**Kick-off: hands-free clip-on torch**

Guards, mechanics and night staff need both hands free, and a light to read a form or find a lock. We want a small torch that clips to a pocket, lapel or strap. Plan for 50,000 a year.

**Wearing it**
- No more than 95 x 32 x 42 mm when stowed, and 50 g with cells.
- The clip opens at least 10 mm with one hand and no more than 25 N. Shut, it bites with at least 2 N, and it clears a hem 15 mm deep and 3 mm thick.
- It must also hang on a steel locker or van panel.

**Using it**
- At half a metre: 100 lux on fresh cells, and still 25 lux after a ten-hour shift.
- While worn, the beam tilts through at least 150 degrees and turns all the way round. It stays where it is set under 5 g jolts from running.
- The light comes off its clip for use in the hand, with a deliberate pull of 5 to 20 N.
- One press switches it on or off, in thin gloves, with less than 5 N.
- The cells are a type sold in any supermarket. The user changes them, but a child must not get at them without a tool.

**Surviving**
- A 1 m fall onto a hard floor, without going out.
- Light rain and splashes, not immersion.
- 20 N lifting the nose of the light while the clip is held fast, as when a seat belt catches it.

**Cost:** 3.50 euros ex works, with cells. Tooling is written off over three years.

**Shop and suppliers:** we have injection and compression presses, ultrasonic welding, riveting, a small machine shop, pad printing and assembly benches. Regular suppliers do die casting, extrusion, pressings, springs, cold heading, turned parts, plating, circuit boards and packaging.

**Design reasoning**

**What the wearer's chest allows**

The 50 g limit settles the cells first. Two AAA cells weigh about 23 g, which leaves 27 g for all the rest, and my layout needs 39 g without cells. Two CR2032 cells weigh 6 g. Side by side across the torch they take 40 mm, over the 32 mm limit. Stacked, they would save a contact strip but add 3.2 mm of height, and the clamp beneath needs its length anyway. So they lie flat in a row, in a body 81.6 mm long, 25 mm wide and 8.6 mm high.

One cell gives 3 V, no margin over a white LED. Two in series give 6 V. Two LEDs in series would go dark early as the cells fall, so they run in parallel, each with its own resistor. A boost driver would hold the light steady, but the cost aim rules out its chip and coil. I take 5 mm LEDs with a 15 degree beam, which need no reflector. They give 40 cd at 20 mA. At 23 mA for the pair, that is 2 x 40 x 11.5/20 = 46 cd, or 184 lux at half a metre. I estimate 5 mA after 12 hours, which leaves about 40 lux, for some 140 mAh out of 220.

**Aiming without undoing the clip**

Clipped on a pocket, the torch hangs nose down. Tilting the whole light would put the cells' weight on the hinge, so only a head tilts. It folds onto the rear of the body, shining at the wearer's feet, and swings 170 degrees until it shines almost straight up. A friction hinge would slacken as it wears. Instead a sprung 2.5 mm ball drops into seven flutes, 0.3 mm deep, round the knuckle. I estimate 25 N mm of hold, against about 1 N mm from the head's weight. The pin is 2.5 mm stainless steel, knurled into one ear. The hood overhangs the face by 2.2 mm, so a gloved finger can lift it.

The full turn comes from a disc, 29 mm across, in a recess of the upper jaw. No wire crosses it, so it needs no stop. A plastic snap would have to hold it within a post 1.6 mm high, with no length to bend. A steel washer on a shoulder rivet holds it instead. If 20 N lifts the nose, the disc tips on its rear edge and pulls the rivet with 20 x (67 + 14)/14 = 116 N, or 24 MPa in its 2.5 mm tenon.

An acetal hoop under the disc clicks every 45 degrees. Each of its two clicks must move in 0.5 mm, which takes about 2.4 N. On 35 degree flanks, with friction, that gives 2 x 2.4 x 12 x tan 46° = 60 N mm.

**Letting go on purpose only**

Two hooked arms rise from the disc, and the body slides between them, nose first, until its wider ears stop against them. A bump under each lip drops 0.2 mm into a recess in the body. I estimate 11 to 13 N to pull it free. With the head folded, its stepped underside meets the lips after about 3 mm, so the light cannot leave. The user raises the head first.

Nose lift is the hard case. The body tips about its rear end, and the front edges of the lips, 19.4 mm ahead, carry 20 x 81.6/19.4 = 84 N. Arms 1.8 mm thick at the root would yield when about 15 N lifts the nose. Bending strength goes with the square of thickness, so mine are 1.3 times as thick from root to lip, 2.35 mm at the root, and their roots should bear 15 x 1.3² = 25 N. A collar round the top of the disc, 30.3 mm across, carries their outer edges just clear of the jaw.

Such arms are 1.3³ = 2.2 times as stiff. Bumps of 0.4 mm take up to 12 N to pull free on the thinner arms, and would take 12 x 2.2 = 26 N on these, which is too much. At half that height they take 13 N, and strain the arms less at each click.

**Biting cloth**

A single bent tongue would be the cheapest clip. At 55 mm long and 2 mm thick, opening it 10 mm strains it by 1.5 x 2 x 10/55² = 1.0%, the most I allow a plastic that flexes daily, and that is before any preload for the bite. So I use two rigid jaws on a 2 mm pin, with a torsion spring of 1.2 mm wire. It gives 135 N mm shut, about 200 N mm with the clip 10 mm open and 220 N mm wide open. Wire of 1.3 mm would bite harder, but its 220 x (1.3/1.2)⁴ = 303 N mm wide open would ask 303/8.4 = 36 N of a thumb in the middle of the rear block. Each jaw has six teeth at 3.2 mm pitch. The lower ones lean inward, so cloth slides in easily over them and catches on its way out. The upper ones mesh with them, and so lean the other way. The teeth start 38.8 mm ahead of the pin, which leaves the hem its room behind them.

A cup under the lower jaw's tail, the rear block, holds a 12 x 3 mm magnet for steel panels. The thumb lands on it, so it reaches to 1.2 mm from the tail's end, and its middle is 8.4 mm behind the pin. If it sat 6 mm further forward, a thumb in its middle would need 200/2.4 = 83 N to open the clip 10 mm.

**Making 50,000**

Eight pieces are injection moulded in one PC-ABS: body, cover, head shell, head plate, dock, both jaws and the rear block. It is tough, welds to itself and lets all eight share one resin. The detent ring is moulded too, in acetal. Main walls are 1.5 mm, and 3 mm in the jaws, with about 1 degree of draft. Slides form the pin bores, the flutes and the undersides of the dock's lips.

The button cap is compression moulded in silicone, so that one piece is both return spring and seal. Three phosphor bronze contacts come from progressive dies, nickel plated. The washer is stamped, the rivet cold headed, and both are zinc plated. The springs are coiled, and the two FR4 boards come from the board supplier with their small parts soldered on. Pins, screws, the nylon rings that keep the screws in the cover, ball, switch, LEDs, cells and magnet are catalogue items, which also serves the cost aim.

**Putting it together**

The button cap and contacts go into the upturned body, and the contacts are heat staked. The body is turned upright with the cap held in, and the ball's spring and then the ball drop into their well. The head is wired and tried on the bench before its plate is welded on. Its wires go down one ear, the head follows, and the hinge pin is pressed in. Each cover screw is pushed through the cover, and a nylon ring is pressed onto it from behind. Then come the main board, the cells and the cover, and its two screws are driven.

For the clip, the ring, dock and washer go onto the upper jaw and the rivet is set. The magnet is glued into the rear block, which is welded to the lower jaw. The clamp pin joins jaws and spring. Last, with the head raised, the clip slides onto the light.

**Check against the brief**

- Size: met, 82 x 30 x 37 mm of 95 x 32 x 42. Mass: met by calculation, 45 g of 50.
- Clip opening: met, about 14 mm for the 10 asked, between the crests at the innermost teeth.
- Squeeze: not shown. A thumb in the middle of the rear block opens the clip 10 mm with 200/8.4 = 24 N, too close to 25 N for a coiled spring's tolerance. Its preload must come down a little, which the bite can spare. To open it wide, at about 14 mm, takes 220/8.4 = 26 N there and more further in, but only 220/15 = 15 N at 3 mm from the tail's end.
- Bite: met by calculation, 135/55 = 2.5 N at the outermost tooth, over the 2 N wanted.
- Hem: met, 16 mm of depth with at least 3.6 mm between the jaws, for a hem of 15 x 3 mm.
- Steel panel: to be tested, through 1.5 mm of plastic.
- Light and ten hours: to be tested. It fades to about a fifth; that is the price of having no driver. The cells' 220 mAh holds only near 0.2 mA. At 12 mA they give less, so the fade must be worked out from their discharge curves, and the resistors raised if it falls short.
- Tilt and turn: met, 170 degrees (at least 150) and a full turn. Holding at 5 g: to be tested.
- Pull off the clip: to be tested. The other hand must hold the clip, as the bite alone holds less.
- Button: to be tested. The switch takes 1.6 N and the cap adds to it. It is momentary, so two small transistors and a capacitor on the main board, ahead of the button, latch the light on or off. Like the resistors, they are not drawn.
- Cells: met, supermarket CR2032s behind two screws, but only while both are in. If a screw were lost, a child could get at a cell and swallow it, so a nylon ring behind the cover keeps each screw in it. The ring lies from 1.5 to 2.2 mm deep and the boss starts at 2.2 mm, so a screw that has just left its boss still fills the whole ring. How well the rings grip after many changes of cells is to be tested.
- 1 m fall: to be tested. Walls and ribs beside the cells keep them from crushing the contacts.
- Rain: to be tested. The cover's joint, the wires' passage at the hinge and the hole where the hinge pin goes in have no seals. A gasket and lacquered boards, not in the model yet, must follow if water reaches the circuit.
- 20 N at the nose: not met yet. I estimate that the roots of the dock's arms yield at 15 x 1.3² = 25 N, but their thinner tops must be worked out too. The disc's rear edge also presses the upper jaw with 116 - 20 = 96 N, 7.5 mm behind its bar, where it is 1.4 mm thick and 26.8 mm wide: 96 x 7.5 x 6/(26.8 x 1.4²) = 82 MPa, more than PC-ABS bears. The jaw must be thicker there. Worn on cloth, the clamp starts to open at 135/63 = 2.1 N, which spares arms and jaw.
- Cost: not costed. The shared resin, the resistors and the bought parts serve it. Quotes for parts and tools, spread over 150,000 torches, must show the 3.50 euros.

Other weak spots: the detent ring strains about 1% at each click, right at my limit, and must be thinned if it tires; loose mouldings may leave it some backlash. The dock's arms thin to about 1.3 mm under their lips. The bumps there are so low that 0.05 mm more or less shifts the pull off the clip by a quarter. The smallest cells may press their contacts with less than 1 N, so the strips' bends must be worked out for them.

design.py (build123d, millimetres) builds the pieces and their assembly, and ends with product, the parts list, where each made piece names the folder of its shop programs. Its other words: bodies: what moves as one, the first standing still; joins: how the copies of a body hold; joints: a tree, each at 0 in the pose drawn; after: joints that move first; holds_by: the pair that keeps a setting, or hand, or load; flexible: thin and springy; stops: copies that meet at the end of a range; followers: pushed along until they touch; springs: their two ends; cables: drawn only; order: each copy with the way it comes from, and how far; show: about six seconds of the product at work; stands: false if it is held, hung or bolted down; set: formed after fitting; comes_out: pulls right out; bends: pressed aside as the other moves; limbs: a latch, tab or flap that bends as part of its piece; yearly: how many are made in a year; spec: the ratings, loads, sizes and flows of such a product; turn: leaves its place by turning. Part 1 of 2:

FILE: design.py
from math import asin, atan2, cos, degrees, hypot, radians, sin, sqrt, tan

from build123d import *


WALL, RIB, PLAY, EDGE_R, FINE_R = 1.5, 1.0, 0.2, 0.5, 0.4
DRAFT, SIDE_DRAFT, RIB_DRAFT, SHUT_OFF = 1, 1.5, 0.5, 3
SLIP, BITE = 0.1, 0.2  # a pin's seat is so much over its shank, and its knurl so much over the seat
EASE = 0.06  # the room round a catch in its notch
STUB = (3, 0.6)  # length and depth of a pocket for a neighbour's gate stub
WIDE = 40  # more than any piece is wide

# Body: x from the rear face, z from the underside. An outline is rows of (x, half width, corner radius).
BODY = [(0, 12.5, 0), (44, 12.5, 300), (81.6, 11.6, 5.5)]
BODY_H, BODY_R, NOSE_R = 8.6, 0.8, 2.6  # the top edge's radius grows toward the nose
CROWN_X, CROWN_R = BODY[1][0], 200
HINGE_X, HINGE_Z, KNUCKLE_R, KNUCKLE_W = 3.6, 13.2, 3.5, 13
EAR_L, EAR_W, EAR_SLOPE, EAR_DRAFT = 9.6, 26.4, 51, 2
EAR_CORE = (9.8, 11.3)  # from and to y: the hollow in each ear
HINGE_D, HINGE_PIN_L = 2.5, 20  # one knurled pin goes in from the far side and ends inside the near ear
WAY_D, WAY_W, WAY_L = 4.4, 1.4, 3  # the wires pass round it: their room, its width in the near ear and its depth in the knuckle
STOP_X = 1.7  # from here on the open hood lies on a ledge between the ears
BALL_D, WELL_TOP, WELL_FLOOR = 2.5, 9.3, 3.8  # a sprung ball in a blind well clicks in the knuckle's flutes
BALL_COIL, BALL_WIRE, BALL_TURNS, BALL_FREE = 2.4, 0.4, 5, 4.9  # its spring presses with 5 to 7 N
BUTTON_X, BUTTON_D, BUTTON_RIM, BUTTON_TOP = 59.2, 9.8, 9.7, 11.6
SEAT_X, SEAT_R, SEAT_SPREAD, SEAT_RISE = 45, 6.6, 8, 0.8  # the raised seat round the button
SEAT_H, SEAT_DRAFT, SEAT_EDGE_R = 2, 12, 0.7  # its rim
FLANGE_D, FLANGE_W, FLANGE_Z, SQUEEZE = 12, 1.1, 5.6, 0.5  # the button's flange, whose foot the board squeezes
WEB_W = 6.8  # a web joins the flange's seat to the wall behind it
STEM_D, STEM_GAP, DOME_T = 3.5, 0.2, 0.8  # inside of the button
SCREW_D, SCREW_L, SCREW_HEAD, SCREW_PITCH = 1.7, 5, 3, 0.64  # the cover's countersunk screws form their own thread
PILOT_D, PILOT_END, BOSS_D = 1.4, 5.5, 3.7
KEEPER_D, KEEPER_T = 3.2, 0.7  # a nylon ring on each screw, between cover and boss, keeps it in the cover
TONGUE_W, TONGUE_L = 8, 3  # the cover hooks into the rear wall
STUD_D, STAKE_D, STAKE_H = 1.4, 2.8, 0.5  # heat stakes
RIDGE_H, BLOCK_RIDGE = 0.3, (-15, -7, 10.6)  # weld ridges: from x, to x, y

# Cells, contacts and main board
CELL_D, CELL_H, MINUS_D, MINUS_H = 20, 3.2, 16, 0.5  # CR2032 to IEC 60086
CELLS_X, CELL_Z, PLUS_L = (19.5, 42), 2.3, 15  # each lies plus face down on a cross on the cover
REST_PITCH, REST_GAP, STOP_Y = 10, 0.2, (4.6, 8)  # four rests keep its can off the strips, and two stops for each guard the link's finger between them
STRIP_T, STRIP_R, BAND_L, BAND_W, STUD_Y = 0.2, 1.2, 7.2, 4, 2.1
LEAF_REACH, LEAF_W, LEAF_Y, TIP_L, TIP_ANGLE = 9.5, 5, 6.5, 1.8, 12  # a leaf presses each minus face
RIM_REACH, RIM_W, RIM_H, RIM_LEAN, RIM_LEAD, RIM_SKEW = 5.7, 3.5, 3.5, 10, 45, 24  # an upright finger with a lead-in presses the side of each can
LEAF_FREE, RIM_FREE, EYE_X = 5.5, -10, -1  # degrees that they are bent further than they sit; the wires' solder eye
MIDDLE_X, ROOF_Z = sum(CELLS_X) / 2, BODY_H - WALL
SCREWS = [(MIDDLE_X, -6.5), (74, 0)]  # one takes the leaves' push, and one holds the nose
BOARD = [(53.4, 9.8, 1), (75, 9.2, 1)]
BOARD_Z, BOARD_T = 2.3, 0.8
POSTS, POST_TIP = [(BUTTON_X, -7.8), (BUTTON_X, 7.8)], 2.6
SUPPLY_PADS, LAMP_PADS = [(54.8, 5.7), (54.8, 8.4)], [(54.8, -5.7), (54.8, -8.4)]
WIRE_D, WIRE_HOLE, WIRE_Z = 0.6, 0.6, 6.5
LANE_Y, GRIP_W = 9.35, 1.1  # each pair of wires runs along a side wall, pressed into slots in the cross walls
SWITCH_W, SWITCH_H, PLUNGER_D, PLUNGER_IN, STROKE = 5.1, 1.2, 2, 0.5, 0.25
TERMINALS, TERMINAL_PITCH = (6.5, 0.5, 0.2), 3.75  # the switch's solder legs

# Head: from the hinge axis
HEAD = [(3.25, 12.9, 0), (32.4, 12.5, 2.5)]
HOOD = [HEAD[0], (34.6, 12.5, 0.8)]
HOOD_DRAFT, BRIM_RISE = 5, 10
HOOD_Z, FLOOR_Z, STEP_X, STEP_Z = KNUCKLE_R - WALL, BODY_H - HINGE_Z, 19, -1.4
BRIM = Plane((HEAD[1][0], 0, HOOD_Z)).rotated((0, -BRIM_RISE, 0))  # the underside of the hood's overhang
SWING, CLICKS, FLUTE, FLUTE_R, FLUTE_L = 170, 6, 0.3, 1.3, 11.6  # the flutes go on round the knuckle's back
GROOVE_X, GROOVE_W, GROOVE_Y, GROOVE_Z = 26.4, 1.5, 11.7, -0.1
SLOT_W, SLOT_H, SLOT_DEPTH = 13.8, 5.5, 3.5
PLATE_T, PLATE_GATE, NECK_L, CHEEK_Y = 1.2, 9.5, 7.3, 5  # the closing plate and the head's inner walls
ROOM = [(2.4, CHEEK_Y, 0), (NECK_L, CHEEK_Y, 0), (NECK_L, 11.2, 0), (30.7, 10.6, 0.8), (30.7, 8.2, 0), (27.7, 8.2, 0)]
RIBS, LEDGES, GRIP_X = (NECK_L, 16.5, CHEEK_Y + RIB / 2), (25.2, 29.6, 10.2), 10  # from x, to x, y: the plate is welded to them
LED_D, LED_L, LED_FLANGE, LED_RIM, LED_LEADS, LEAD_W, LEAD_HOLE = 5, 8.6, 5.8, 1, 2.54, 0.5, 0.9  # T-1 3/4 lamp
LED_X, LED_PITCH, LED_Z = 23.7, 6.6, (FLOOR_Z + KNUCKLE_R) / 2
CARRIER_L, CARRIER_H, CARRIER_PADS, FORK_Y, FORK_T = 20.8, 4.8, [(-8.1, 1.1), (8.1, 1.1)], 10, 1.1  # the lamp board

# Dock: from the swivel axis, z = 0 on the disc
SWIVEL_X, DISC_R, DISC_T, DISC_DRAFT = 14.5, 14.5, 2.7, 10
ARM_L, ARM_H = 2 * (SWIVEL_X - EAR_L), 11.4
ARM_ROOT, ARM_TOP, ARM_EDGE_R = (13.95, 15.05), (13.5, 13.65), 0.8  # each arm flattens from its root to its top: y at its edges and in its middle
LIP_Y, LIP_FALL, CATCH, CATCH_W, CATCH_RAMP, SPREAD = 6.3, 0.8, 0.2, 2, 20, 0.6  # lips with a bump that clicks into the body, and moves outward as it lifts
RING_R, RING_W, RING_T, RING_GIVE = 11.6, 1.2, 1.2, 0.6  # the swivel's detent ring, and its room to go oval in a groove under the disc
NOTCHES, FLANK = 8, 35  # the groove's notches are flat enough to let go both ways
CLICK_D, CLICK_IN, CLICK_PRESS = 2.2, 0.4, 0.1  # each click is drawn pressed into its notch
KEY_W, KEY_H, POST_D, POST_H = 2, 1, 9, 1.6  # the ring's keys and the swivel post
WASHER_D, WASHER_T, SINK_D = 12, 1, 3.8  # a countersunk washer keeps the disc on
RIVET_D, RIVET_HEAD, RIVET_HEAD_H, TENON_D = 3.5, 6, 0.9, 2.5  # a shoulder rivet holds the washer

# Clamp: from the pivot, each jaw square to its own plate
PIVOT_X, PIVOT_Z, JAW_IN, JAW_T, JAW_ANGLE = 18.5, -7.3, 3.2, 3, 5
JAW_OUT, POST_X, BED_Z = JAW_IN + JAW_T, SWIVEL_X - PIVOT_X, -DISC_T - PIVOT_Z
UPPER = [(-19, 11.7, 1), (-10.5, 13.4, 20), (6.5, 14.1, 12), (14, 11.2, 12), (55, 9, 0)]
LOWER = [(-18, 12.3, 1.5), (-14, 13.6, 6), (8, 13.1, 10), (13.5, 10.9, 10), (58.8, 8.8, 2.8)]
UPPER_EDGE_R, RAMP_L = 0.3, 7
NOTCH_X, NOTCH_L = -4.5, 12  # where the disc breaks through the upper jaw's sides
TEETH, TOOTH_X, TOOTH_PITCH, TOOTH_LEAN, ROOT_Z, CREST_Z = 6, 38.8, 3.2, 0.3, -2.1, 0.2
RAIL_W, RAIL_L = 3, 17.7  # the lower teeth are cored to three rails
LUG_BASE, LUG_PEAK, LUG_R = (-9.8, 11.2), 3.25, 2.2
INNER_LUG, OUTER_LUG = (5.2, 6.9), (7.1, 10)
PIN_D, PIN_L, DIMPLE_D, DIMPLE_Y = 2, 18, 3.4, 9.5
BAR_X, BAR_L, BAR_W, BAR_H, BAR_R = -9.4, 2.2, 14.8, 1.2, 0.8  # a low bar behind the lugs; a spring leg lies in its slot
SPINES = [(-7.5, 4, 2 * OUTER_LUG[1]), (9.5, 11, 8.4)]  # x, length, width: they stiffen the upper jaw under the disc's bed
PADS, PAD_DEPTH = [(-12.3, 10, 6), (19.5, 6.9, 5.5)], 0.15  # ejector pads: x, y, diameter
COIL_R, COIL_WIRE, COIL_PITCH, COILS, LEG_L, PRELOAD = 2.45, 1.2, 1.33, 6, 12, 40  # 135 N mm shut and 220 wide open
BLOCK = [(-16.8, 11.5, 2), (-6.5, 11.5, 1.5), (0, 5, 1.5)]  # far back, as the thumb presses on it
BLOCK_H, BLOCK_DRAFT, BLOCK_SUNK = 4.5, 6, 0.5  # the block is a cup, welded on over a magnet
MAGNET_X, MAGNET_D, MAGNET_H = -8.4, 12, 3

EAR_Y, BALL_Z = KNUCKLE_W / 2 + 1.25 * PLAY, HINGE_Z - KNUCKLE_R + FLUTE - BALL_D / 2
BALL_FITTED = BALL_Z - sqrt((BALL_D / 2) ** 2 - (BALL_COIL / 2 - BALL_WIRE) ** 2) - WELL_FLOOR  # the ball sits in the spring's mouth
REAR_WALL_X, FRONT_WALL_X = CELLS_X[0] - CELL_D / 2 - PLAY - RIB / 2, CELLS_X[1] + (CELL_D + RIB + SLIP) / 2
STOP_REACH = sqrt((CELL_D / 2) ** 2 - STOP_Y[0] ** 2)  # from a cell's middle to where its can meets the stops
STOPS_X, STOPS_END = CELLS_X[0] + STOP_REACH + RIB / 2, CELLS_X[1] - STOP_REACH - PLAY
LED_RUN = LED_X + LED_L + PLAY - ROOM[-1][0]  # the lamps go in from below, and so far forward into their holes
PLATE_SEATS = [(RIBS, STEP_Z + PLATE_T, RIB), (LEDGES, FLOOR_Z + PLATE_T, RIB + PLAY)]
CLICK_R = RING_R + RING_GIVE + CLICK_IN - CLICK_D / 2  # the middle of a seated click
RIVET_L = POST_H + BED_Z - JAW_IN - RIVET_HEAD_H
LEG_SPLAY = degrees(asin((JAW_IN - COIL_WIRE / 2 - COIL_R) / LEG_L))
WRAP = 360 * COILS + 180 - JAW_ANGLE - 2 * LEG_SPLAY
COIL_L = COIL_PITCH * WRAP / 360
GAPE = JAW_ANGLE + 2 * degrees(atan2(JAW_IN, -LOWER[0][0] - EDGE_R / 2))  # the tails meet
ON_BASE, ACROSS, OVER = (Align.CENTER, Align.CENTER, Align.MIN), Rot(X=-90), Rot(Y=180)
# The strips lie under the roof. The link leads from the first cell's minus face to the second's can
PLUS_AT, LINK_AT, MINUS_AT = (place * Pos(Z=ROOF_Z) * Rot(X=180) for place in (
    Pos(CELLS_X[0]) * Rot(Z=-RIM_SKEW) * Pos(-CELL_D / 2 - RIM_REACH), Pos(CELLS_X[1] - CELL_D / 2 - RIM_REACH), Pos(CELLS_X[1], LEAF_Y) * Rot(Z=-90)))


def plan(rows, inset=0):
    """A symmetric outline from its rows."""
    with BuildSketch() as outline:
        Polygon(*[(x, -y) for x, y, _ in rows], *[(x, y) for x, y, _ in rows[::-1]], align=None)
        for x, y, radius in rows:
            if radius:
                fillet([v for v in outline.vertices() if hypot(v.X - x, abs(v.Y) - y) < 1e-4], radius)
        if inset:
            offset(amount=-inset, kind=Kind.INTERSECTION)
    return outline.sketch


def drafted(sketch, root, tip, draft=DRAFT):
    """The sketch extruded from height root to height tip, narrowing on its way."""
    with BuildPart() as prism:
        for face in sketch.faces():
            extrude(face, abs(tip - root), taper=draft)
        if tip < root:
            mirror(about=Plane.XY, mode=Mode.REPLACE)
    return Pos(Z=root) * prism.part


def pad(x, y, length, width, root, tip, draft=RIB_DRAFT):
    """A drafted rib or pocket about (x, y)."""
    with BuildSketch() as outline:
        Rectangle(length, width)
    return Pos(x, y) * drafted(outline.sketch, root, tip, draft)


def boss(x, y, diameter, root, tip, draft=RIB_DRAFT):
    """A drafted boss or hole about (x, y)."""
    with BuildPart() as cone:
        Cone(diameter / 2, diameter / 2 - abs(tip - root) * tan(radians(draft)), abs(tip - root), align=ON_BASE)
    return Pos(x, y, root) * Rot(X=180 * (tip < root)) * cone.part


def cross_pin(x, z, diameter, start, end):
    """A cylinder along y."""
    return Solid.make_cylinder(diameter / 2, end - start, Plane((x, start, z), z_dir=(0, 1, 0)))


def stake(grip, staked):
    """A stud on z = 0, as moulded or with its head formed."""
    with BuildPart() as stud:
        Cylinder(STUD_D / 2, grip if staked else grip + STAKE_H * (STAKE_D / STUD_D) ** 2, align=ON_BASE)
        if staked:
            with Locations((0, 0, grip)):
                Cylinder(STAKE_D / 2, STAKE_H, align=ON_BASE)
    return stud.part


def weld_ridges(start, end, y, z):
    """Energy directors along both sides. They are drawn sunk into the piece that they melt into."""
    with BuildPart() as ridges:
        with BuildSketch(Plane.YZ.offset(start)), Locations((-y, z), (y, z)):
            Polygon((-RIDGE_H, 0), (RIDGE_H, 0), (0, RIDGE_H), align=None)
        extrude(amount=end - start)
    return ridges.part


def crown(x):
    """The height of the body's top: flat, then falling in an arc."""
    return BODY_H - max(x - CROWN_X, 0) ** 2 / (2 * CROWN_R)


def roof(x):
    """The middle of the top wall, where ribs and bosses start."""
    return crown(x) - WALL / 2


def hull(inset):
    """The body ahead of the ears, lofted through sections along its taper and round its nose."""
    (_, wide, _), (length, narrow, corner) = BODY[1:]
    sections = []
    for share, turn in [(k / 16, 0) for k in range(16)] + [(1, radians(angle)) for angle in range(0, 91, 15)]:
        along = share * (length - corner - CROWN_X)
        x = CROWN_X + along + (corner - inset) * sin(turn)
        half = wide - (wide - narrow) * along / (length - CROWN_X) - corner + (corner - inset) * cos(turn)
        radius = (BODY_R + (NOSE_R - BODY_R) * ((x - CROWN_X) / (length - CROWN_X)) ** 2) * (1 - inset / NOSE_R)
        height = crown(x) - inset - radius * (1 - cos(turn)) ** 2
        with BuildSketch(Plane.YZ.offset(x)) as section:
            Trapezoid(2 * half, height, 90 - SIDE_DRAFT, align=(Align.CENTER, Align.MIN))
            fillet(section.vertices().group_by(Axis.Y)[-1], radius * (1 - (1 - cos(turn)) ** 2 / 2))
        sections.append(section.sketch)
    with BuildPart() as form:
        loft(sections)
        extrude(sections[0], -CROWN_X)
        split(bisect_by=Plane.YZ.offset(inset).rotated((0, SIDE_DRAFT, 0)))
    return form.part


def ear_outline(inset):
    """The hinge ears seen from the side."""
    with BuildSketch() as outline:
        with BuildLine():
            top = CenterArc((HINGE_X, HINGE_Z), KNUCKLE_R - inset, 90 - EAR_SLOPE, 90 + EAR_SLOPE - RIB_DRAFT)
            rear = PolarLine(top @ 1, HINGE_Z + 0.1, 270 - RIB_DRAFT)
            run = EAR_L - inset - HINGE_Z * tan(radians(RIB_DRAFT)) - (top @ 0).X
            Polyline(top @ 0, top @ 0 + (run, -run * tan(radians(EAR_SLOPE))), (EAR_L - inset, (rear @ 1).Y), rear @ 1)
        make_face()
    return outline.sketch


def ear(y, width, inset, draft):
    """The ears' form, so wide about y."""
    with BuildPart() as form:
        add(pad(0, y, WIDE, width, 0, HINGE_Z + 2 * KNUCKLE_R, draft))
        extrude(Plane.XZ * ear_outline(inset), WIDE, both=True, mode=Mode.INTERSECT)
    return form.part


def bumps(width, spread=0):
    """The bumps under the dock's lips, ramped both ways."""
    rise = CATCH + 2 * PLAY
    run = rise / tan(radians(CATCH_RAMP))
    with BuildPart() as pair:
        with BuildSketch(*[Plane.XZ.offset(side * (LIP_Y + (CATCH_W + spread) / 2)) for side in (-1, 1)]), Locations((0, BODY_H - CATCH)):
            Polygon((0, 0), (run, rise), (-run, rise), align=None)
        extrude(amount=(width + spread) / 2, both=True)
    return pair.part


def button_seat():
    """The raised tongue round the button. It has a rounded rim, and runs out into the top."""
    apex = BUTTON_X - SEAT_X + SEAT_R / sin(radians(SEAT_SPREAD))
    half = (apex + RIB) * tan(radians(SEAT_SPREAD))
    with BuildPart() as seat:
        with BuildSketch() as outline:
            Polygon((-RIB, -half), (apex, 0), (-RIB, half), align=None)
            fillet(outline.vertices().sort_by(Axis.X)[-1], SEAT_R)
        extrude(amount=-SEAT_H, taper=-SEAT_DRAFT)
        fillet(seat.edges().group_by(Axis.Z)[-1].sort_by(Axis.X)[1:], SEAT_EDGE_R)
    return Pos(SEAT_X, 0, crown(SEAT_X)) * Rot(Y=-SEAT_RISE) * seat.part


def knuckle_room():
    """The gap between the ears. The ledge at its back stops the open head."""
    front, rear = (Vector(x, KNUCKLE_R).rotate(Axis.Z, SWING) + (HINGE_X, HINGE_Z) for x in (STOP_X, 2 * KNUCKLE_R))
    with BuildPart() as room:
        add(pad(0, 0, WIDE, 2 * EAR_Y, HINGE_Z + KNUCKLE_R + 1, BODY_H))
        with BuildSketch(Plane.XZ):
            Polygon(front, rear, (rear.X, BODY_H), (front.X + EASE, BODY_H), align=None)
        extrude(amount=WIDE, both=True, mode=Mode.SUBTRACT)
    return room.part


def hinge_bore():
    """The pin's seats in both ears, and its way in through the far ear's outer wall."""
    return cross_pin(HINGE_X, HINGE_Z, HINGE_D + SLIP, -sum(EAR_CORE) / 2, WIDE) + cross_pin(HINGE_X, HINGE_Z, HINGE_D + EDGE_R, sum(EAR_CORE) / 2, WIDE)


def wire_way():
    """An arch in the near ear, open to the knuckle's end and down into the body."""
    top = HINGE_Z + WAY_D / 2
    with BuildPart() as arch:
        with BuildSketch(Plane.XZ) as outline, Locations((HINGE_X, 0)):
            Trapezoid(WAY_D + PLAY + SLIP, top, 90 - RIB_DRAFT, align=(Align.CENTER, Align.MIN))
            fillet(outline.vertices().group_by(Axis.Y)[-1], WAY_D / 2)
        extrude(amount=WIDE)
        add(pad(0, SLIP - EAR_Y - WAY_W / 2, WIDE, WAY_W + 2 * top * tan(radians(SHUT_OFF)), 0, top + SLIP, SHUT_OFF), mode=Mode.INTERSECT)
    return arch.part


def tongue_slot():
    """Through the rear wall."""
    with BuildPart() as slot, Locations((0, 0, WALL)):
        Box(2 * (WALL + PLAY), TONGUE_W + 2 * PLAY, RIB + PLAY, align=ON_BASE)
    return slot.part


def ball_well():
    """Guides the head's detent ball and its spring."""
    return boss(HINGE_X, 0, BALL_D + 1.5 * SLIP, WELL_TOP, WELL_FLOOR)

def make_body(staked=True):
    pocket = CELL_D / 2 + PLAY
    board_top, rest_z = BOARD_Z + BOARD_T, CELL_Z + CELL_H + REST_GAP
    with BuildPart() as body:
        # Outside: ears, hull and button seat
        add(ear(0, EAR_W, 0, EAR_DRAFT))
        fillet([e for e in body.edges() if abs(e.center().Y) > 1 and e.center().Z > 1 and e.center().X < EAR_L - 1], EDGE_R)
        add(knuckle_room(), mode=Mode.SUBTRACT)
        add([hull(0), button_seat()])
        # Inside: the room, the cover's rebate and the ears' hollows
        add(hull(WALL), mode=Mode.SUBTRACT)
        add(drafted(plan(BODY, RIB), 0, WALL, SIDE_DRAFT), mode=Mode.SUBTRACT)
        add([ear(side * sum(EAR_CORE) / 2, EAR_CORE[1] - EAR_CORE[0], WALL + PLAY, RIB_DRAFT) for side in (-1, 1)], mode=Mode.SUBTRACT)
        # Cell pockets: cross walls that grip the wires, stops, side ribs and rests
        half = BODY[0][1] - (WALL + PLAY) / 2
        for x, y, width, sides in ((REAR_WALL_X, (RIB - half) / 2, half + RIB, (-1,)), (FRONT_WALL_X, 0, 2 * half, (-1, 1))):
            add(pad(x, y, RIB + SLIP, width, roof(x), CELL_Z))
            add([pad(x, side * LANE_Y, 2 * RIB, GRIP_W + SLIP, WALL, crown(x) - WALL - EASE) for side in sides], mode=Mode.SUBTRACT)
        add(pad((HINGE_X + REAR_WALL_X) / 2, 0, REAR_WALL_X - HINGE_X, RIB + SLIP, roof(0), WELL_FLOOR - RIB))  # braces the rear wall on the ball's well
        for side in (-1, 1):
            add(pad(STOPS_X, side * sum(STOP_Y) / 2, RIB + SLIP, STOP_Y[1] - STOP_Y[0], roof(0), CELL_Z))
            add(pad((STOPS_X + STOPS_END) / 2, side * (STOP_Y[0] + (RIB + SLIP) / 2), STOPS_END - STOPS_X, RIB + SLIP, roof(0), CELL_Z))
            add([pad(x, side * (pocket + WALL / 2), RIB + PLAY, WALL, roof(0), CELL_Z) for x in CELLS_X])
        with Locations(*[(x, 0) for x in CELLS_X]), GridLocations(REST_PITCH, REST_PITCH, 2, 2):
            add(boss(0, 0, STUD_D, roof(0), rest_z))
        with Locations(PLUS_AT, LINK_AT, MINUS_AT), GridLocations(0, 2 * STUD_Y, 1, 2):  # studs for the strips
            add(stake(STRIP_T, staked))
        # Posts for the board, and bosses and a slot for the cover
        with Locations(*POSTS):
            add([boss(0, 0, POST_TIP, roof(POSTS[0][0]), board_top), Pos(Z=board_top) * OVER * stake(BOARD_T, staked)])
        add([boss(x, y, BOSS_D, roof(x), WALL + KEEPER_T) for x, y in SCREWS])
        add([tongue_slot(), *(boss(x, y, PILOT_D, WALL, PILOT_END) for x, y in SCREWS)], mode=Mode.SUBTRACT)
        # The button's hole and the seat of its flange
        add([boss(BUTTON_X, 0, FLANGE_D + PLAY, roof(BUTTON_X), FLANGE_Z), pad(FRONT_WALL_X + RIB, 0, 2 * RIB, WEB_W, roof(BUTTON_X), FLANGE_Z)])
        add(boss(BUTTON_X, 0, BUTTON_D + 1.5 * PLAY, BUTTON_TOP, FLANGE_Z - 1), mode=Mode.SUBTRACT)
        # The hinge's bearings, the ball's well and recesses for the dock's bumps
        add([boss(HINGE_X, 0, BALL_D + 2 * PLATE_T, roof(0), z) for z in (WELL_TOP, WELL_FLOOR - RIB)])
        add([hinge_bore(), wire_way(), ball_well()], mode=Mode.SUBTRACT)
        with Locations((SWIVEL_X, 0, -EASE)):
            add(bumps(CATCH_W + 3 * PLAY, SPREAD), mode=Mode.SUBTRACT)
    return body.part


def make_ball_spring():
    with BuildPart() as spring:
        Cylinder(BALL_COIL / 2, BALL_FITTED, align=ON_BASE)
        Hole(BALL_COIL / 2 - BALL_WIRE)
    return spring.part


def make_cover():
    with BuildPart() as cover:
        add(drafted(plan(BODY, RIB + PLAY), WALL, 0))
        add(pad(PLAY + TONGUE_L / 2, 0, TONGUE_L, TONGUE_W, WALL, WALL + RIB))
        with Locations(*[(x, 0) for x in CELLS_X]), PolarLocations(0, 2, 0, 180):
            add(pad(0, 0, PLUS_L, RIB, WALL, CELL_Z))
        add(boss(BUTTON_X, 0, STAKE_D, WALL, BOARD_Z - SLIP))  # backs the board under the switch
        with Locations(*[Pos(x, y) * OVER for x, y in SCREWS]):
            CounterSinkHole((SCREW_D + 1.5 * PLAY) / 2, SCREW_HEAD / 2, counter_sink_angle=90)
    return cover.part


def make_button():
    radius, foot, rim, lip = BUTTON_D / 2, BOARD_Z + BOARD_T, BUTTON_RIM, (FLANGE_D - FLANGE_W) / 2
    with BuildPart() as cap:
        with BuildSketch(Plane.XZ):
            with BuildLine():
                dome = TangentArc((0, BUTTON_TOP), (radius, rim), tangent=(1, 0))
                under = TangentArc((STEM_D / 2, BUTTON_TOP - DOME_T - PLAY), (radius - DOME_T, rim - DOME_T / 2), tangent=(1, -0.25))
                Polyline(dome @ 1, (radius, FLANGE_Z), (FLANGE_D / 2, FLANGE_Z), (FLANGE_D / 2, foot), (lip + PLAY, foot - SQUEEZE), (lip - PLAY, foot - SQUEEZE),
                         (FLANGE_D / 2 - FLANGE_W, foot), (radius - DOME_T, FLANGE_Z), under @ 1)
                Polyline(under @ 0, (STEM_D / 2 - PLAY, FLANGE_Z + STEM_GAP), (0, FLANGE_Z + STEM_GAP), dome @ 0)
            make_face()
        revolve(axis=Axis.Z)
        fillet(cap.edges().filter_by_position(Axis.Z, rim - 0.01, rim + 0.01).sort_by(SortBy.LENGTH)[-1], EDGE_R)
    return cap.part


def knuckle():
    """The fluted barrel and its neck."""
    with BuildPart() as barrel:
        with BuildSketch(Plane.XZ):
            Circle(KNUCKLE_R)
            with Locations((0, STEP_Z)):
                Rectangle(NECK_L, KNUCKLE_R - STEP_Z, align=Align.MIN)
        extrude(amount=KNUCKLE_W, both=True)
        add(pad(0, 0, WIDE, KNUCKLE_W, KNUCKLE_R, FLOOR_Z), mode=Mode.INTERSECT)
        fillet([e for e in barrel.edges() if abs(e.center().Y) > 1 and (e.geom_type != GeomType.LINE or e.center().Z > HOOD_Z)], FINE_R)
        with BuildSketch(Plane.XZ), PolarLocations(KNUCKLE_R - FLUTE + FLUTE_R, CLICKS + 1, 270 - SWING, SWING, endpoint=True):
            Circle(FLUTE_R)
        extrude(amount=FLUTE_L / 2, both=True, mode=Mode.SUBTRACT)
    return barrel.part


def wire_pocket():
    """The wires' room round the pin in the knuckle's near end, with a door into the head."""
    with BuildSketch() as outline:
        Circle(WAY_D / 2)
        Rectangle(ROOM[0][0] + WIRE_D, WAY_W, align=Align.MIN)
    return Plane.XZ * drafted(outline.sketch, KNUCKLE_W / 2, KNUCKLE_W / 2 - WAY_L, 0)


def lamp_seats(run=0):
    """The room that the LEDs take, and their flanges on their run into place."""
    with BuildPart() as room, Locations(Pos(LED_X - run, 0, LED_Z) * Rot(Y=90)), GridLocations(0, LED_PITCH, 1, 2):
        Cylinder((LED_FLANGE + PLAY) / 2, run + LED_RIM + PLAY, align=ON_BASE)
        Cylinder((LED_D + PLAY) / 2, run + LED_L - LED_D / 2, align=ON_BASE)
    return room.part


def lamp_slot():
    """The round-ended recess in the head's face."""
    with BuildSketch() as outline:
        SlotOverall(SLOT_W, SLOT_H)
    return Plane.YZ * Pos(0, LED_Z) * drafted(outline.sketch, HOOD[1][0], HEAD[1][0] - SLOT_DEPTH, RIB_DRAFT)


def underside(lift):
    """The head's stepped underside seen from the side, from rear to front, or the face that lies so far within."""
    return [(STEP_X + lift, STEP_Z + lift), (STEP_X + lift + PLAY, FLOOR_Z + lift), (WIDE, FLOOR_Z + lift)]


def make_head():
    heel = HEAD[0][0] + (HOOD_Z - STEP_Z) / tan(radians(EAR_SLOPE))
    with BuildPart() as hood:
        add(drafted(plan(HOOD), HOOD_Z, KNUCKLE_R, HOOD_DRAFT))
        fillet(hood.edges().group_by(Axis.Z)[-1], FINE_R)
        split(bisect_by=BRIM)
    with BuildPart() as head:
        # The case under the hood: stepped over the dock, sloped against the ears and cored behind that slope
        add(drafted(plan(HEAD), HOOD_Z, FLOOR_Z))
        with BuildSketch(Plane.XZ):
            Polygon((0, HOOD_Z), (HEAD[0][0], HOOD_Z), (heel, STEP_Z), *underside(0), (WIDE, -WIDE), (0, -WIDE), align=None)
        extrude(amount=WIDE, both=True, mode=Mode.SUBTRACT)
        fillet(head.edges().group_by(Axis.Z)[0].sort_by(Axis.X)[1:], FINE_R)
        add(pad(0, 0, 2 * (NECK_L - PLATE_T), 2 * ROOM[2][1], STEP_Z, HOOD_Z), mode=Mode.SUBTRACT)
        add([hood.part, knuckle()])
        for side in (-1, 1):  # nail grooves
            add(pad(GROOVE_X, side * (GROOVE_Y + 1), GROOVE_W, 2, FLOOR_Z, GROOVE_Z), mode=Mode.SUBTRACT)
        add(lamp_slot(), mode=Mode.SUBTRACT)
        # Inside: the room, the ribs and ledges for the plate, and a bar that pinches the wires against it
        add([drafted(plan(ROOM), FLOOR_Z, HOOD_Z, RIB_DRAFT), cross_pin(0, 0, HINGE_D + PLAY, -WIDE, WIDE), wire_pocket(), lamp_seats(LED_RUN)], mode=Mode.SUBTRACT)
        add(pad(PLATE_GATE, ROOM[2][1], STUB[0], 2 * STUB[1], STEP_Z, STEP_Z + PLATE_T + PLAY), mode=Mode.SUBTRACT)
        for (start, end, y), z, width in PLATE_SEATS:
            add([pad((start + end) / 2, side * y, end - start + 2 * PLAY, width, HOOD_Z, z) for side in (-1, 1)])
        add(pad(GRIP_X, 0, RIB, 2 * RIBS[2], HOOD_Z, STEP_Z + PLATE_T + WIRE_D - SLIP))
    return head.part


def make_head_plate():
    with BuildPart() as plate:
        add(drafted(plan(ROOM, SLIP), FLOOR_Z, HOOD_Z, RIB_DRAFT))
        with BuildSketch(Plane.XZ):
            Polygon((-WIDE, STEP_Z), *underside(0), *underside(PLATE_T)[::-1], (-WIDE, STEP_Z + PLATE_T), align=None)
        extrude(amount=WIDE, both=True, mode=Mode.INTERSECT)
        with Locations((LED_X - BOARD_T / 2, 0)), GridLocations(BOARD_T + PLAY + FORK_T, 2 * FORK_Y, 2, 2):  # forks for the lamp board's ends
            add(pad(0, 0, FORK_T, PLATE_T, FLOOR_Z + PLATE_T, LED_Z + RIB))
        add(lamp_seats(), mode=Mode.SUBTRACT)
        add([weld_ridges(*seat, z) for seat, z, _ in PLATE_SEATS])
    return plate.part


def make_dock():
    half, under = BODY[0][1] + PLAY, BODY_H + PLAY
    with BuildPart() as dock:
        # The arms: a slice that flattens as it rises round the body's channel
        for z, (edge, middle) in ((0, ARM_ROOT), (ARM_H, ARM_TOP)):
            end = ARM_L / 2 - z * tan(radians(RIB_DRAFT))
            with BuildSketch(Plane.XY.offset(z)):
                with BuildLine():
                    for side in (-1, 1):
                        ThreePointArc((-end, side * edge), (0, side * middle), (end, side * edge))
                        Line((side * end, -edge), (side * end, edge))
                make_face()
        loft(ruled=True)
        fillet(dock.edges().group_by(Axis.Z)[-1].filter_by(lambda edge: abs(edge.center().Y) > half), ARM_EDGE_R)
        fillet(dock.edges().filter_by(lambda edge: abs(edge.center().X) > ARM_L / 3 and edge.center().Z > 1), FINE_R)
        with BuildSketch(mode=Mode.PRIVATE) as channel:
            with Locations((0, -1)):
                Trapezoid(2 * (half + tan(radians(SIDE_DRAFT))), under + 1, 90 - SIDE_DRAFT, align=(Align.CENTER, Align.MIN))
            fillet(channel.vertices().group_by(Axis.Y)[-1], BODY_R)
            offset(amount=ARM_L / 2 * tan(radians(RIB_DRAFT)), kind=Kind.INTERSECTION)
        for side in (-1, 1):
            add(Plane.YZ * drafted(channel.sketch, side * (ARM_L / 2 + 0.1), 0, RIB_DRAFT), mode=Mode.SUBTRACT)
        with BuildSketch(Plane.YZ):
            Polygon((LIP_Y, 0), (LIP_Y, ARM_H - LIP_FALL), (half, ARM_H + 0.1), (-half, ARM_H + 0.1), (-LIP_Y, ARM_H - LIP_FALL), (-LIP_Y, 0), align=None)
        extrude(amount=ARM_L, both=True, mode=Mode.SUBTRACT)
        add(bumps(CATCH_W))
        # The disc. Its collar carries the arms clear of the jaw. It has a notched groove for the detent ring below, and a bed for the washer above
        add([boss(0, 0, 2 * DISC_R, 0, -DISC_T, DISC_DRAFT), boss(0, 0, 2 * (ARM_ROOT[1] + SLIP), 0, PIVOT_Z + JAW_OUT + PLAY, DISC_DRAFT)])
        with BuildSketch(Plane.XY.offset(-DISC_T)):
            Circle(RING_R + RING_GIVE)
            with PolarLocations(CLICK_R + CLICK_D / 2 / cos(radians(FLANK)), NOTCHES):
                Polygon((0, 0), Vector(0, CLICK_D).rotate(Axis.Z, FLANK), Vector(0, -CLICK_D).rotate(Axis.Z, -FLANK), align=None)
            Circle(RING_R - RING_W - RING_GIVE - PLAY, mode=Mode.SUBTRACT)
        extrude(amount=RING_T + PLAY, mode=Mode.SUBTRACT)
        add([boss(0, 0, WASHER_D + 2 * PLAY, 0, POST_H - SLIP - DISC_T), boss(0, 0, POST_D + PLAY, -DISC_T, 0)], mode=Mode.SUBTRACT)
    return dock.part


def make_detent_ring():
    """A hoop with two clicks and, square to them, two keys. It goes oval to let the clicks out, alike both ways round."""
    with BuildPart() as ring:
        with BuildSketch():
            Circle(RING_R)
            with PolarLocations(CLICK_R + CLICK_PRESS, 2, 90):
                Circle(CLICK_D / 2)
            Circle(RING_R - RING_W, mode=Mode.SUBTRACT)
        extrude(amount=RING_T)
        with PolarLocations(RING_R - RING_W / 2, 2):
            add(pad(0, 0, RING_W - PLAY, KEY_W, 0, -KEY_H))
    return ring.part


def make_swivel_washer():
    with BuildPart() as washer:
        Cylinder(WASHER_D / 2, WASHER_T, align=ON_BASE)
        with Locations((0, 0, WASHER_T)):
            CounterSinkHole((TENON_D + SLIP) / 2, SINK_D / 2, counter_sink_angle=90)
    return washer.part


def make_swivel_rivet(staked=True):
    sink = (SINK_D - TENON_D) / 2
    spare = sink * (SINK_D ** 2 + SINK_D * TENON_D - 2 * TENON_D ** 2) / (3 * TENON_D ** 2)  # the length that fills the countersink
    with BuildPart() as rivet:
        Cylinder(RIVET_HEAD / 2, RIVET_HEAD_H, align=(Align.CENTER, Align.CENTER, Align.MAX))
        Cylinder(RIVET_D / 2, RIVET_L, align=ON_BASE)
        fillet(rivet.edges().sort_by(Axis.Z)[0], FINE_R)
        Cylinder(TENON_D / 2, RIVET_L + WASHER_T + spare * (not staked), align=ON_BASE)
        if staked:
            with Locations((0, 0, RIVET_L + WASHER_T - sink)):
                Cone(TENON_D / 2, SINK_D / 2, sink, align=ON_BASE)
    return rivet.part


def zigzag():
    """The line on which the teeth meet, in the lower jaw: root and crest of each."""
    return [point for k in range(TEETH) for point in ((TOOTH_X + k * TOOTH_PITCH, ROOT_Z), (TOOTH_X + k * TOOTH_PITCH + TOOTH_LEAN, CREST_Z))]


def lugs(span, bar_width, spines=()):
    """A jaw's two pivot lugs and the slotted bar behind them, standing on z = -JAW_IN."""
    with BuildPart() as pair:
        for side in (-1, 1):
            add(pad(0, side * sum(span) / 2, WIDE, span[1] - span[0], -JAW_IN, JAW_IN))
        with BuildSketch(Plane.XZ) as gable:
            Polygon((LUG_BASE[0], -JAW_IN), (LUG_BASE[1], -JAW_IN), (0, LUG_PEAK), align=None)
            fillet(gable.vertices().sort_by(Axis.Y)[-1], LUG_R)
        extrude(amount=WIDE, both=True, mode=Mode.INTERSECT)
        add(drafted(plan([(BAR_X + end * BAR_L / 2, bar_width / 2, BAR_R) for end in (-1, 1)]), -JAW_IN, BAR_H - JAW_IN, RIB_DRAFT))
        for x, length, width in spines:
            add(pad(x, 0, length, width, -JAW_IN, BAR_H - JAW_IN))
        add(pad(BAR_X, COIL_L / 2, LEG_L, COIL_WIRE + 2 * PLAY, 0, -JAW_IN), mode=Mode.SUBTRACT)
    return pair.part


def disc_recess():
    """The disc's bed in the upper jaw, its horns cut blunt where it breaks out."""
    with BuildPart() as recess:
        add(boss(POST_X, 0, 2 * (DISC_R + PLAY), -PIVOT_Z, BED_Z, DISC_DRAFT))
        add(pad(NOTCH_X, 0, NOTCH_L, WIDE, JAW_OUT, BED_Z))
        add(pad(UPPER[0][0], 0, DISC_R, ARM_L, JAW_OUT, BED_Z))
    return recess.part


def key_slots():
    """The detent ring's keys slide outward in these."""
    with BuildPart() as slots, Locations((POST_X, 0)), PolarLocations(RING_R + (RING_GIVE - RING_W) / 2, 2):
        add(pad(0, 0, RING_W + RING_GIVE, KEY_W + PLAY, BED_Z, JAW_IN))
    return slots.part


def pivot_bore():
    """From the dimple in the far lug, ending blind in the near one."""
    return cross_pin(0, 0, PIN_D + SLIP, DIMPLE_Y - PIN_L, WIDE) + cross_pin(0, 0, DIMPLE_D, DIMPLE_Y, WIDE)

def make_upper_jaw():
    teeth = [Vector(p).rotate(Axis.Z, JAW_ANGLE) for p in zigzag()]
    with BuildPart() as jaw:
        add(drafted(plan(UPPER), JAW_OUT, 0))
        fillet(jaw.edges().group_by(Axis.Z)[-1].sort_by(Axis.X)[:-1], UPPER_EDGE_R)
        with BuildSketch(Plane.XZ):
            Polygon((-WIDE, JAW_IN), (teeth[0].X - RAMP_L, JAW_IN), *teeth[:-1], teeth[-2] + (teeth[-1] - teeth[-2]) * 2, (-WIDE, WIDE), align=None)
        extrude(amount=WIDE, both=True, mode=Mode.INTERSECT)
        add(disc_recess(), mode=Mode.SUBTRACT)
        add(Rot(X=180) * lugs(OUTER_LUG, 2 * OUTER_LUG[1], SPINES))
        # The swivel post and the rivet's seat
        add(boss(POST_X, 0, POST_D, BED_Z, BED_Z + POST_H))
        with Locations(Pos(POST_X, 0, JAW_IN) * OVER):
            CounterBoreHole((RIVET_D + SLIP) / 2, (RIVET_HEAD + PLAY) / 2, RIVET_HEAD_H)
        add(key_slots(), mode=Mode.SUBTRACT)
        add([pivot_bore(), cross_pin(0, 0, DIMPLE_D, -WIDE, -DIMPLE_Y)], mode=Mode.SUBTRACT)
        fillet(jaw.edges(Select.NEW).filter_by(lambda edge: abs(edge.center().Y) > DIMPLE_Y + SLIP), UPPER_EDGE_R)
    return jaw.part


def make_lower_jaw():
    teeth = zigzag()
    with BuildPart() as jaw:
        add(drafted(plan(LOWER), -JAW_OUT, JAW_IN))
        with BuildSketch(Plane.XZ):
            Polygon((-WIDE, -JAW_IN), (-WIDE, -WIDE), (2 * WIDE, -WIDE), (2 * WIDE, CREST_Z), *teeth[::-1], (TOOTH_X - TOOTH_LEAN / 2, -JAW_IN), align=None)
        extrude(amount=WIDE, both=True, mode=Mode.INTERSECT)
        fillet(jaw.edges().filter_by_position(Axis.Z, -JAW_IN - 0.001, -JAW_IN + 0.001).sort_by(Axis.X)[:-1], EDGE_R)
        width = LOWER[-1][1] - 1.5 * RAIL_W
        for side in (-1, 1):
            add(pad((teeth[0][0] + teeth[-1][0]) / 2, side * (RAIL_W + width) / 2, RAIL_L, width, 1, -JAW_IN, DRAFT), mode=Mode.SUBTRACT)
        for x, y, diameter in PADS:
            with Locations((x, -y, -JAW_IN), (x, y, -JAW_IN)):
                Cylinder(diameter / 2, 2 * PAD_DEPTH, mode=Mode.SUBTRACT)
        add(lugs(INNER_LUG, BAR_W))
        add(cross_pin(0, 0, PIN_D + PLAY, -WIDE, WIDE), mode=Mode.SUBTRACT)
        add(drafted(plan(BLOCK, -PLAY / 2), -JAW_OUT, BLOCK_SUNK - JAW_OUT), mode=Mode.SUBTRACT)  # locates the block
        add(pad(BLOCK[0][0], 0, 2 * STUB[1], STUB[0], -JAW_OUT, BLOCK_SUNK + FINE_R - JAW_OUT), mode=Mode.SUBTRACT)
    return jaw.part


def make_rear_block():
    with BuildPart() as block:
        add(drafted(plan(BLOCK), BLOCK_SUNK, -BLOCK_H, BLOCK_DRAFT))
        fillet(block.edges().group_by(Axis.Z)[0], EDGE_R)
        add(drafted(plan([(x, y, 0) for x, y, _ in BLOCK], WALL + PLAY), BLOCK_SUNK, WALL - BLOCK_H, BLOCK_DRAFT), mode=Mode.SUBTRACT)
        for side in (-1, 1):  # ribs beside the magnet
            add(pad(MAGNET_X - 1, side * (MAGNET_D + RIB + 2 * PLAY) / 2, MAGNET_D + 1, RIB + PLAY, RIB - BLOCK_H, 0))
        add(weld_ridges(*BLOCK_RIDGE, BLOCK_SUNK))
    return block.part


def make_spring():
    with BuildPart() as spring:
        with BuildLine():
            Helix(COIL_PITCH, COIL_L, COIL_R, center=(0, 0, -COIL_L / 2))
        with BuildSketch(Plane.XZ), Locations((COIL_R, -COIL_L / 2)):
            Circle(COIL_WIRE / 2)
        sweep(is_frenet=True)
        extrude(spring.faces().sort_by(SortBy.AREA)[:2], LEG_L)
    return spring.part


def leaf():
    """The corners of a leaf's middle line, from its band over its crown to its tip."""
    crown = Vector(LEAF_REACH, ROOF_Z - CELL_Z - CELL_H - STRIP_R - STRIP_T + (STRIP_R + STRIP_T / 2) / cos(radians(TIP_ANGLE)))
    return [Vector(0, STRIP_T / 2), Vector(BAND_W / 2 + 0.5, STRIP_T / 2), crown, crown + Vector(TIP_L, 0).rotate(Axis.Z, -TIP_ANGLE)]


def rim_finger():
    """The same for an upright finger."""
    turn = (RIM_LEAN + RIM_LEAD) / 2
    crown = Vector(RIM_REACH - STRIP_R - STRIP_T, RIM_H) + Vector((STRIP_R + STRIP_T / 2) / cos(radians(turn)), 0).rotate(Axis.Z, turn - RIM_LEAN)
    foot = crown.X - (crown.Y - STRIP_T / 2) * tan(radians(RIM_LEAN))
    return [Vector(0, STRIP_T / 2), Vector(foot, STRIP_T / 2), crown, crown + Vector(0, TIP_L).rotate(Axis.Z, RIM_LEAD)]


def strip(*fingers):
    """A band with two stake holes, and either a bent finger to each side, or one and a solder eye. A finger is its corners and its width."""
    with BuildPart() as contact:
        for (corners, width), side in zip(fingers, (1, -1)):
            with BuildSketch(Plane.XZ):
                with BuildLine():
                    FilletPolyline(*[(side * corner.X, corner.Y) for corner in corners], radius=STRIP_R + STRIP_T / 2)
                trace(line_width=STRIP_T)
            extrude(amount=width / 2, both=True)
        Box(BAND_W, BAND_L, STRIP_T, align=ON_BASE)
        with GridLocations(0, 2 * STUD_Y, 1, 2):
            Hole((STUD_D + PLAY) / 2)
        if len(fingers) == 1:
            with Locations((EYE_X, 0)):
                Hole(WIRE_HOLE / 2)
    return contact.part


def make_rim_contact():
    return strip((rim_finger(), RIM_W))


def make_series_link():
    return strip((rim_finger(), RIM_W), (leaf(), LEAF_W))


def make_cell_contact():
    return strip((leaf(), LEAF_W))


def make_main_board():
    with BuildPart() as board:
        extrude(plan(BOARD), BOARD_T)
        for spots, diameter in ((POSTS, STUD_D + PLAY), (SUPPLY_PADS + LAMP_PADS, WIRE_HOLE)):
            with Locations(*spots):
                Hole(diameter / 2)
        with BuildSketch(), Locations((SCREWS[1][0] + BOSS_D / 2, 0)):  # a notch for the nose's boss
            SlotCenterToCenter(BOSS_D, BOSS_D + 2 * PLAY)
        extrude(amount=BOARD_T, mode=Mode.SUBTRACT)
    return board.part


def make_lamp_board():
    with BuildPart() as board:
        Box(CARRIER_L, CARRIER_H, BOARD_T, align=ON_BASE)
        with GridLocations(LED_PITCH, 0, 2, 1), GridLocations(LED_LEADS, 0, 2, 1):
            Hole(LEAD_HOLE / 2)
        with Locations(*CARRIER_PADS):
            Hole(WIRE_HOLE / 2)
    return board.part


# Bought parts
def make_led():
    with BuildPart() as led:
        Cylinder(LED_FLANGE / 2, LED_RIM, align=ON_BASE)
        Cylinder(LED_D / 2, LED_L, align=ON_BASE)
        fillet(led.edges().sort_by(Axis.Z)[-1], LED_D / 2 - 0.05)
        with GridLocations(LED_LEADS, 0, 2, 1):
            Box(LEAD_W, LEAD_W, BOARD_T + 1, align=(Align.CENTER, Align.CENTER, Align.MAX))
    return led.part


def make_cell():
    with BuildPart() as cell:
        Cylinder(MINUS_D / 2, CELL_H, align=ON_BASE)
        with Locations((0, 0, MINUS_H)):
            Cylinder(CELL_D / 2, CELL_H - MINUS_H, align=ON_BASE)
    return cell.part


def make_switch():
    with BuildPart() as switch:
        Box(SWITCH_W, SWITCH_W, SWITCH_H, align=ON_BASE)
        with GridLocations(0, TERMINAL_PITCH, 1, 2):
            Box(*TERMINALS, align=ON_BASE)
        with Locations((0, 0, SWITCH_H)):
            Hole((PLUNGER_D + EASE) / 2, PLUNGER_IN + STROKE)
    return switch.part


def make_pin(diameter, length):
    with BuildPart() as pin:
        Cylinder(diameter / 2, length, align=ON_BASE)
        chamfer(pin.edges().filter_by(GeomType.CIRCLE), 0.2)
    return pin.part


def make_knurled_pin(diameter, length):
    """The knurl is one diameter long, and stays within the lug or ear that it bites in."""
    teeth = round(6 * diameter)
    with BuildPart() as pin:
        add(make_pin(diameter, length))
        with BuildSketch(Plane.XY.offset(length - FINE_R)):
            Polygon(*[Vector((diameter - SLIP if k % 2 else diameter + SLIP + BITE) / 2, 0).rotate(Axis.Z, 180 * k / teeth) for k in range(2 * teeth)], align=None)
        extrude(amount=-diameter)
    return pin.part


def make_screw():
    shank, head = SCREW_D / 2, SCREW_HEAD / 2
    with BuildPart() as screw:
        with BuildSketch(Plane.XZ):
            Polygon((0, 0), (0, -SCREW_L), (shank - PLAY, -SCREW_L), (shank, PLAY - SCREW_L), (shank, shank - head), (head, 0), align=None)
        revolve(axis=Axis.Z)
        with BuildSketch(), PolarLocations(0, 2, 0, 180):
            Rectangle(SCREW_D, SCREW_D / 4)
        extrude(amount=-EDGE_R, mode=Mode.SUBTRACT)
    return screw.part


def make_screw_keeper():
    """Drawn stretched over the screw's thread."""
    with BuildPart() as keeper:
        Cylinder(KEEPER_D / 2, KEEPER_T, align=ON_BASE)
        Hole(SCREW_D / 2)
    return keeper.part


HEEL_X = BLOCK[-1][0] - (BLOCK_H + BLOCK_SUNK) * tan(radians(BLOCK_DRAFT))
AT_LOWER = Pos(40, 0, 0) * Rot(Y=degrees(atan2(BLOCK_H, LOWER[-1][0] - HEEL_X))) * Pos(-LOWER[-1][0], 0, JAW_OUT)
AT_UPPER = AT_LOWER * Rot(Y=JAW_ANGLE)
AT_BODY = AT_UPPER * Pos(-PIVOT_X, 0, -PIVOT_Z)
AT_DOCK = AT_BODY * Pos(SWIVEL_X, 0, 0)
AT_HEAD = AT_BODY * Pos(HINGE_X, 0, HINGE_Z)
AT_CARRIER = AT_HEAD * Plane.YZ.location * Pos(0, LED_Z, LED_X - BOARD_T)
AT_SPRING = AT_UPPER * Rot(Y=LEG_SPLAY - 90) * Rot(X=-90)
PLUNGER_Z = BOARD_Z + BOARD_T + SWITCH_H - PLUNGER_IN

if __name__ == "__main__":
    cell, led, screw, keeper = make_cell(), make_led(), make_screw(), make_screw_keeper()
    assembly = Compound(children=[
        AT_LOWER * make_lower_jaw(),  # Lower jaw-1
        AT_LOWER * Pos(0, 0, -JAW_OUT) * make_rear_block(),  # Rear block-1
        AT_LOWER * Pos(MAGNET_X, 0, WALL - BLOCK_H - JAW_OUT) * make_pin(MAGNET_D, MAGNET_H),  # Magnet-1
        AT_SPRING * make_spring(),  # Torsion spring-1
        AT_UPPER * make_upper_jaw(),  # Upper jaw-1
        AT_UPPER * Pos(0, DIMPLE_Y - PIN_L + PLAY, 0) * ACROSS * make_knurled_pin(PIN_D, PIN_L),  # Clamp pin-1
        AT_DOCK * make_dock(),  # Dock-1
        AT_DOCK * Pos(0, 0, -DISC_T) * make_detent_ring(),  # Detent ring-1
        AT_DOCK * Pos(0, 0, POST_H - DISC_T) * make_swivel_washer(),  # Swivel washer-1
        AT_DOCK * Pos(0, 0, POST_H - DISC_T - RIVET_L) * make_swivel_rivet(),  # Swivel rivet-1
        AT_BODY * make_body(),  # Body-1
        AT_BODY * make_cover(),  # Cover-1
        *[AT_BODY * Pos(x, y) * OVER * screw for x, y in SCREWS],  # Cover screw
        *[AT_BODY * Pos(x, y, WALL) * keeper for x, y in SCREWS],  # Screw keeper
        AT_BODY * PLUS_AT * make_rim_contact(),  # Rim contact-1
        AT_BODY * LINK_AT * make_series_link(),  # Series link-1
        AT_BODY * MINUS_AT * make_cell_contact(),  # Cell contact-1
        *[AT_BODY * Pos(x, 0, CELL_Z + CELL_H) * OVER * cell for x in CELLS_X],  # Cell
        AT_BODY * Pos(0, 0, BOARD_Z) * make_main_board(),  # Main board-1
        AT_BODY * Pos(BUTTON_X, 0, BOARD_Z + BOARD_T) * make_switch(),  # Switch-1
        AT_BODY * Pos(BUTTON_X, 0, PLUNGER_Z) * make_pin(PLUNGER_D, FLANGE_Z - PLUNGER_Z),  # Switch plunger-1
        AT_BODY * Pos(BUTTON_X, 0, 0) * make_button(),  # Button cap-1
        AT_BODY * Pos(HINGE_X, 0, WELL_FLOOR) * make_ball_spring(),  # Ball spring-1
        AT_BODY * Pos(HINGE_X, 0, BALL_Z) * Sphere(BALL_D / 2),  # Detent ball-1
        AT_HEAD * make_head(),  # Head shell-1
        AT_HEAD * make_head_plate(),  # Head plate-1
        AT_HEAD * Pos(0, -HINGE_PIN_L / 2, 0) * ACROSS * make_knurled_pin(HINGE_D, HINGE_PIN_L),  # Hinge pin-1
        AT_CARRIER * make_lamp_board(),  # Lamp board-1
        *[AT_CARRIER * Pos(side * LED_PITCH / 2, 0, BOARD_T) * led for side in (-1, 1)],  # LED
    ])


def at(frame, x, y, z):
    return list((frame * Pos(x, y, z)).position)


def way(frame, x, y, z):
    return list((frame * Pos(x, y, z)).position - frame.position)


def wire(colour, *points):
    frames = {"light": AT_BODY, "head": AT_HEAD}
    return {"d": WIRE_D, "finish": f"{colour} plastic", "through": [[body, at(frames[body], *spot), way(frames[body], *heading)] for body, spot, heading in points]}


def lane(side, k, *stations):
    """One of a pair of wires along a side wall, at these x."""
    return [("light", (x, side * (LANE_Y + (k - 0.5) * (GRIP_W - WIRE_D)), WIRE_Z), (side, 0, 0)) for x in stations]


def lamp_wire(colour, k):
    """From the main board along the near wall, up the near ear behind the pin and over it to the lamp board. Raising the head slackens it."""
    aside, turn, low = (k - 0.5) * WIRE_D, (HINGE_D + WAY_D) / 4, STEP_Z + PLATE_T + WIRE_D / 2
    ear_y, door_y = aside - EAR_Y - WAY_W / 2 + PLAY, aside - CHEEK_Y + WIRE_D + SLIP
    return wire(colour, ("light", (*LAMP_PADS[k], BOARD_Z + BOARD_T), (0, 0, 1)), *lane(-1, k, BOARD[0][0], MIDDLE_X, REAR_WALL_X),
                ("light", (HINGE_X, ear_y, BODY_H), (-0.4, 0, 0.9)), ("light", (HINGE_X - turn, ear_y, HINGE_Z), (0, 0, 1)),
                ("head", (0, aside - KNUCKLE_W / 2 + WIRE_D, turn), (0.8, 0.6, 0)), ("head", (ROOM[0][0], door_y, WAY_W / 2), (1, 0, 0)),
                *[("head", (x, door_y, low), (1, 0, 0)) for x in (GRIP_X + RIB, RIBS[1] + WIRE_D)],
                ("head", (LED_X - BOARD_T, CARRIER_PADS[k][0], LED_Z + CARRIER_PADS[k][1]), (1, 0, 0)))


def supply_wire(colour, k, contact, *stations):
    """From a contact's eye along the far wall to the main board."""
    return wire(colour, ("light", at(contact, EYE_X, 0, STRIP_T), (0.3, 0.3, -0.9)), *lane(1, 1 - k, *stations, BOARD[0][0]),
                ("light", (*SUPPLY_PADS[k], BOARD_Z + BOARD_T), (0, 0, -1)))


def moulded(folder, **more):
    return {"folder": folder, "material": "PC-ABS", "finish": "#dfe431 plastic", **more}
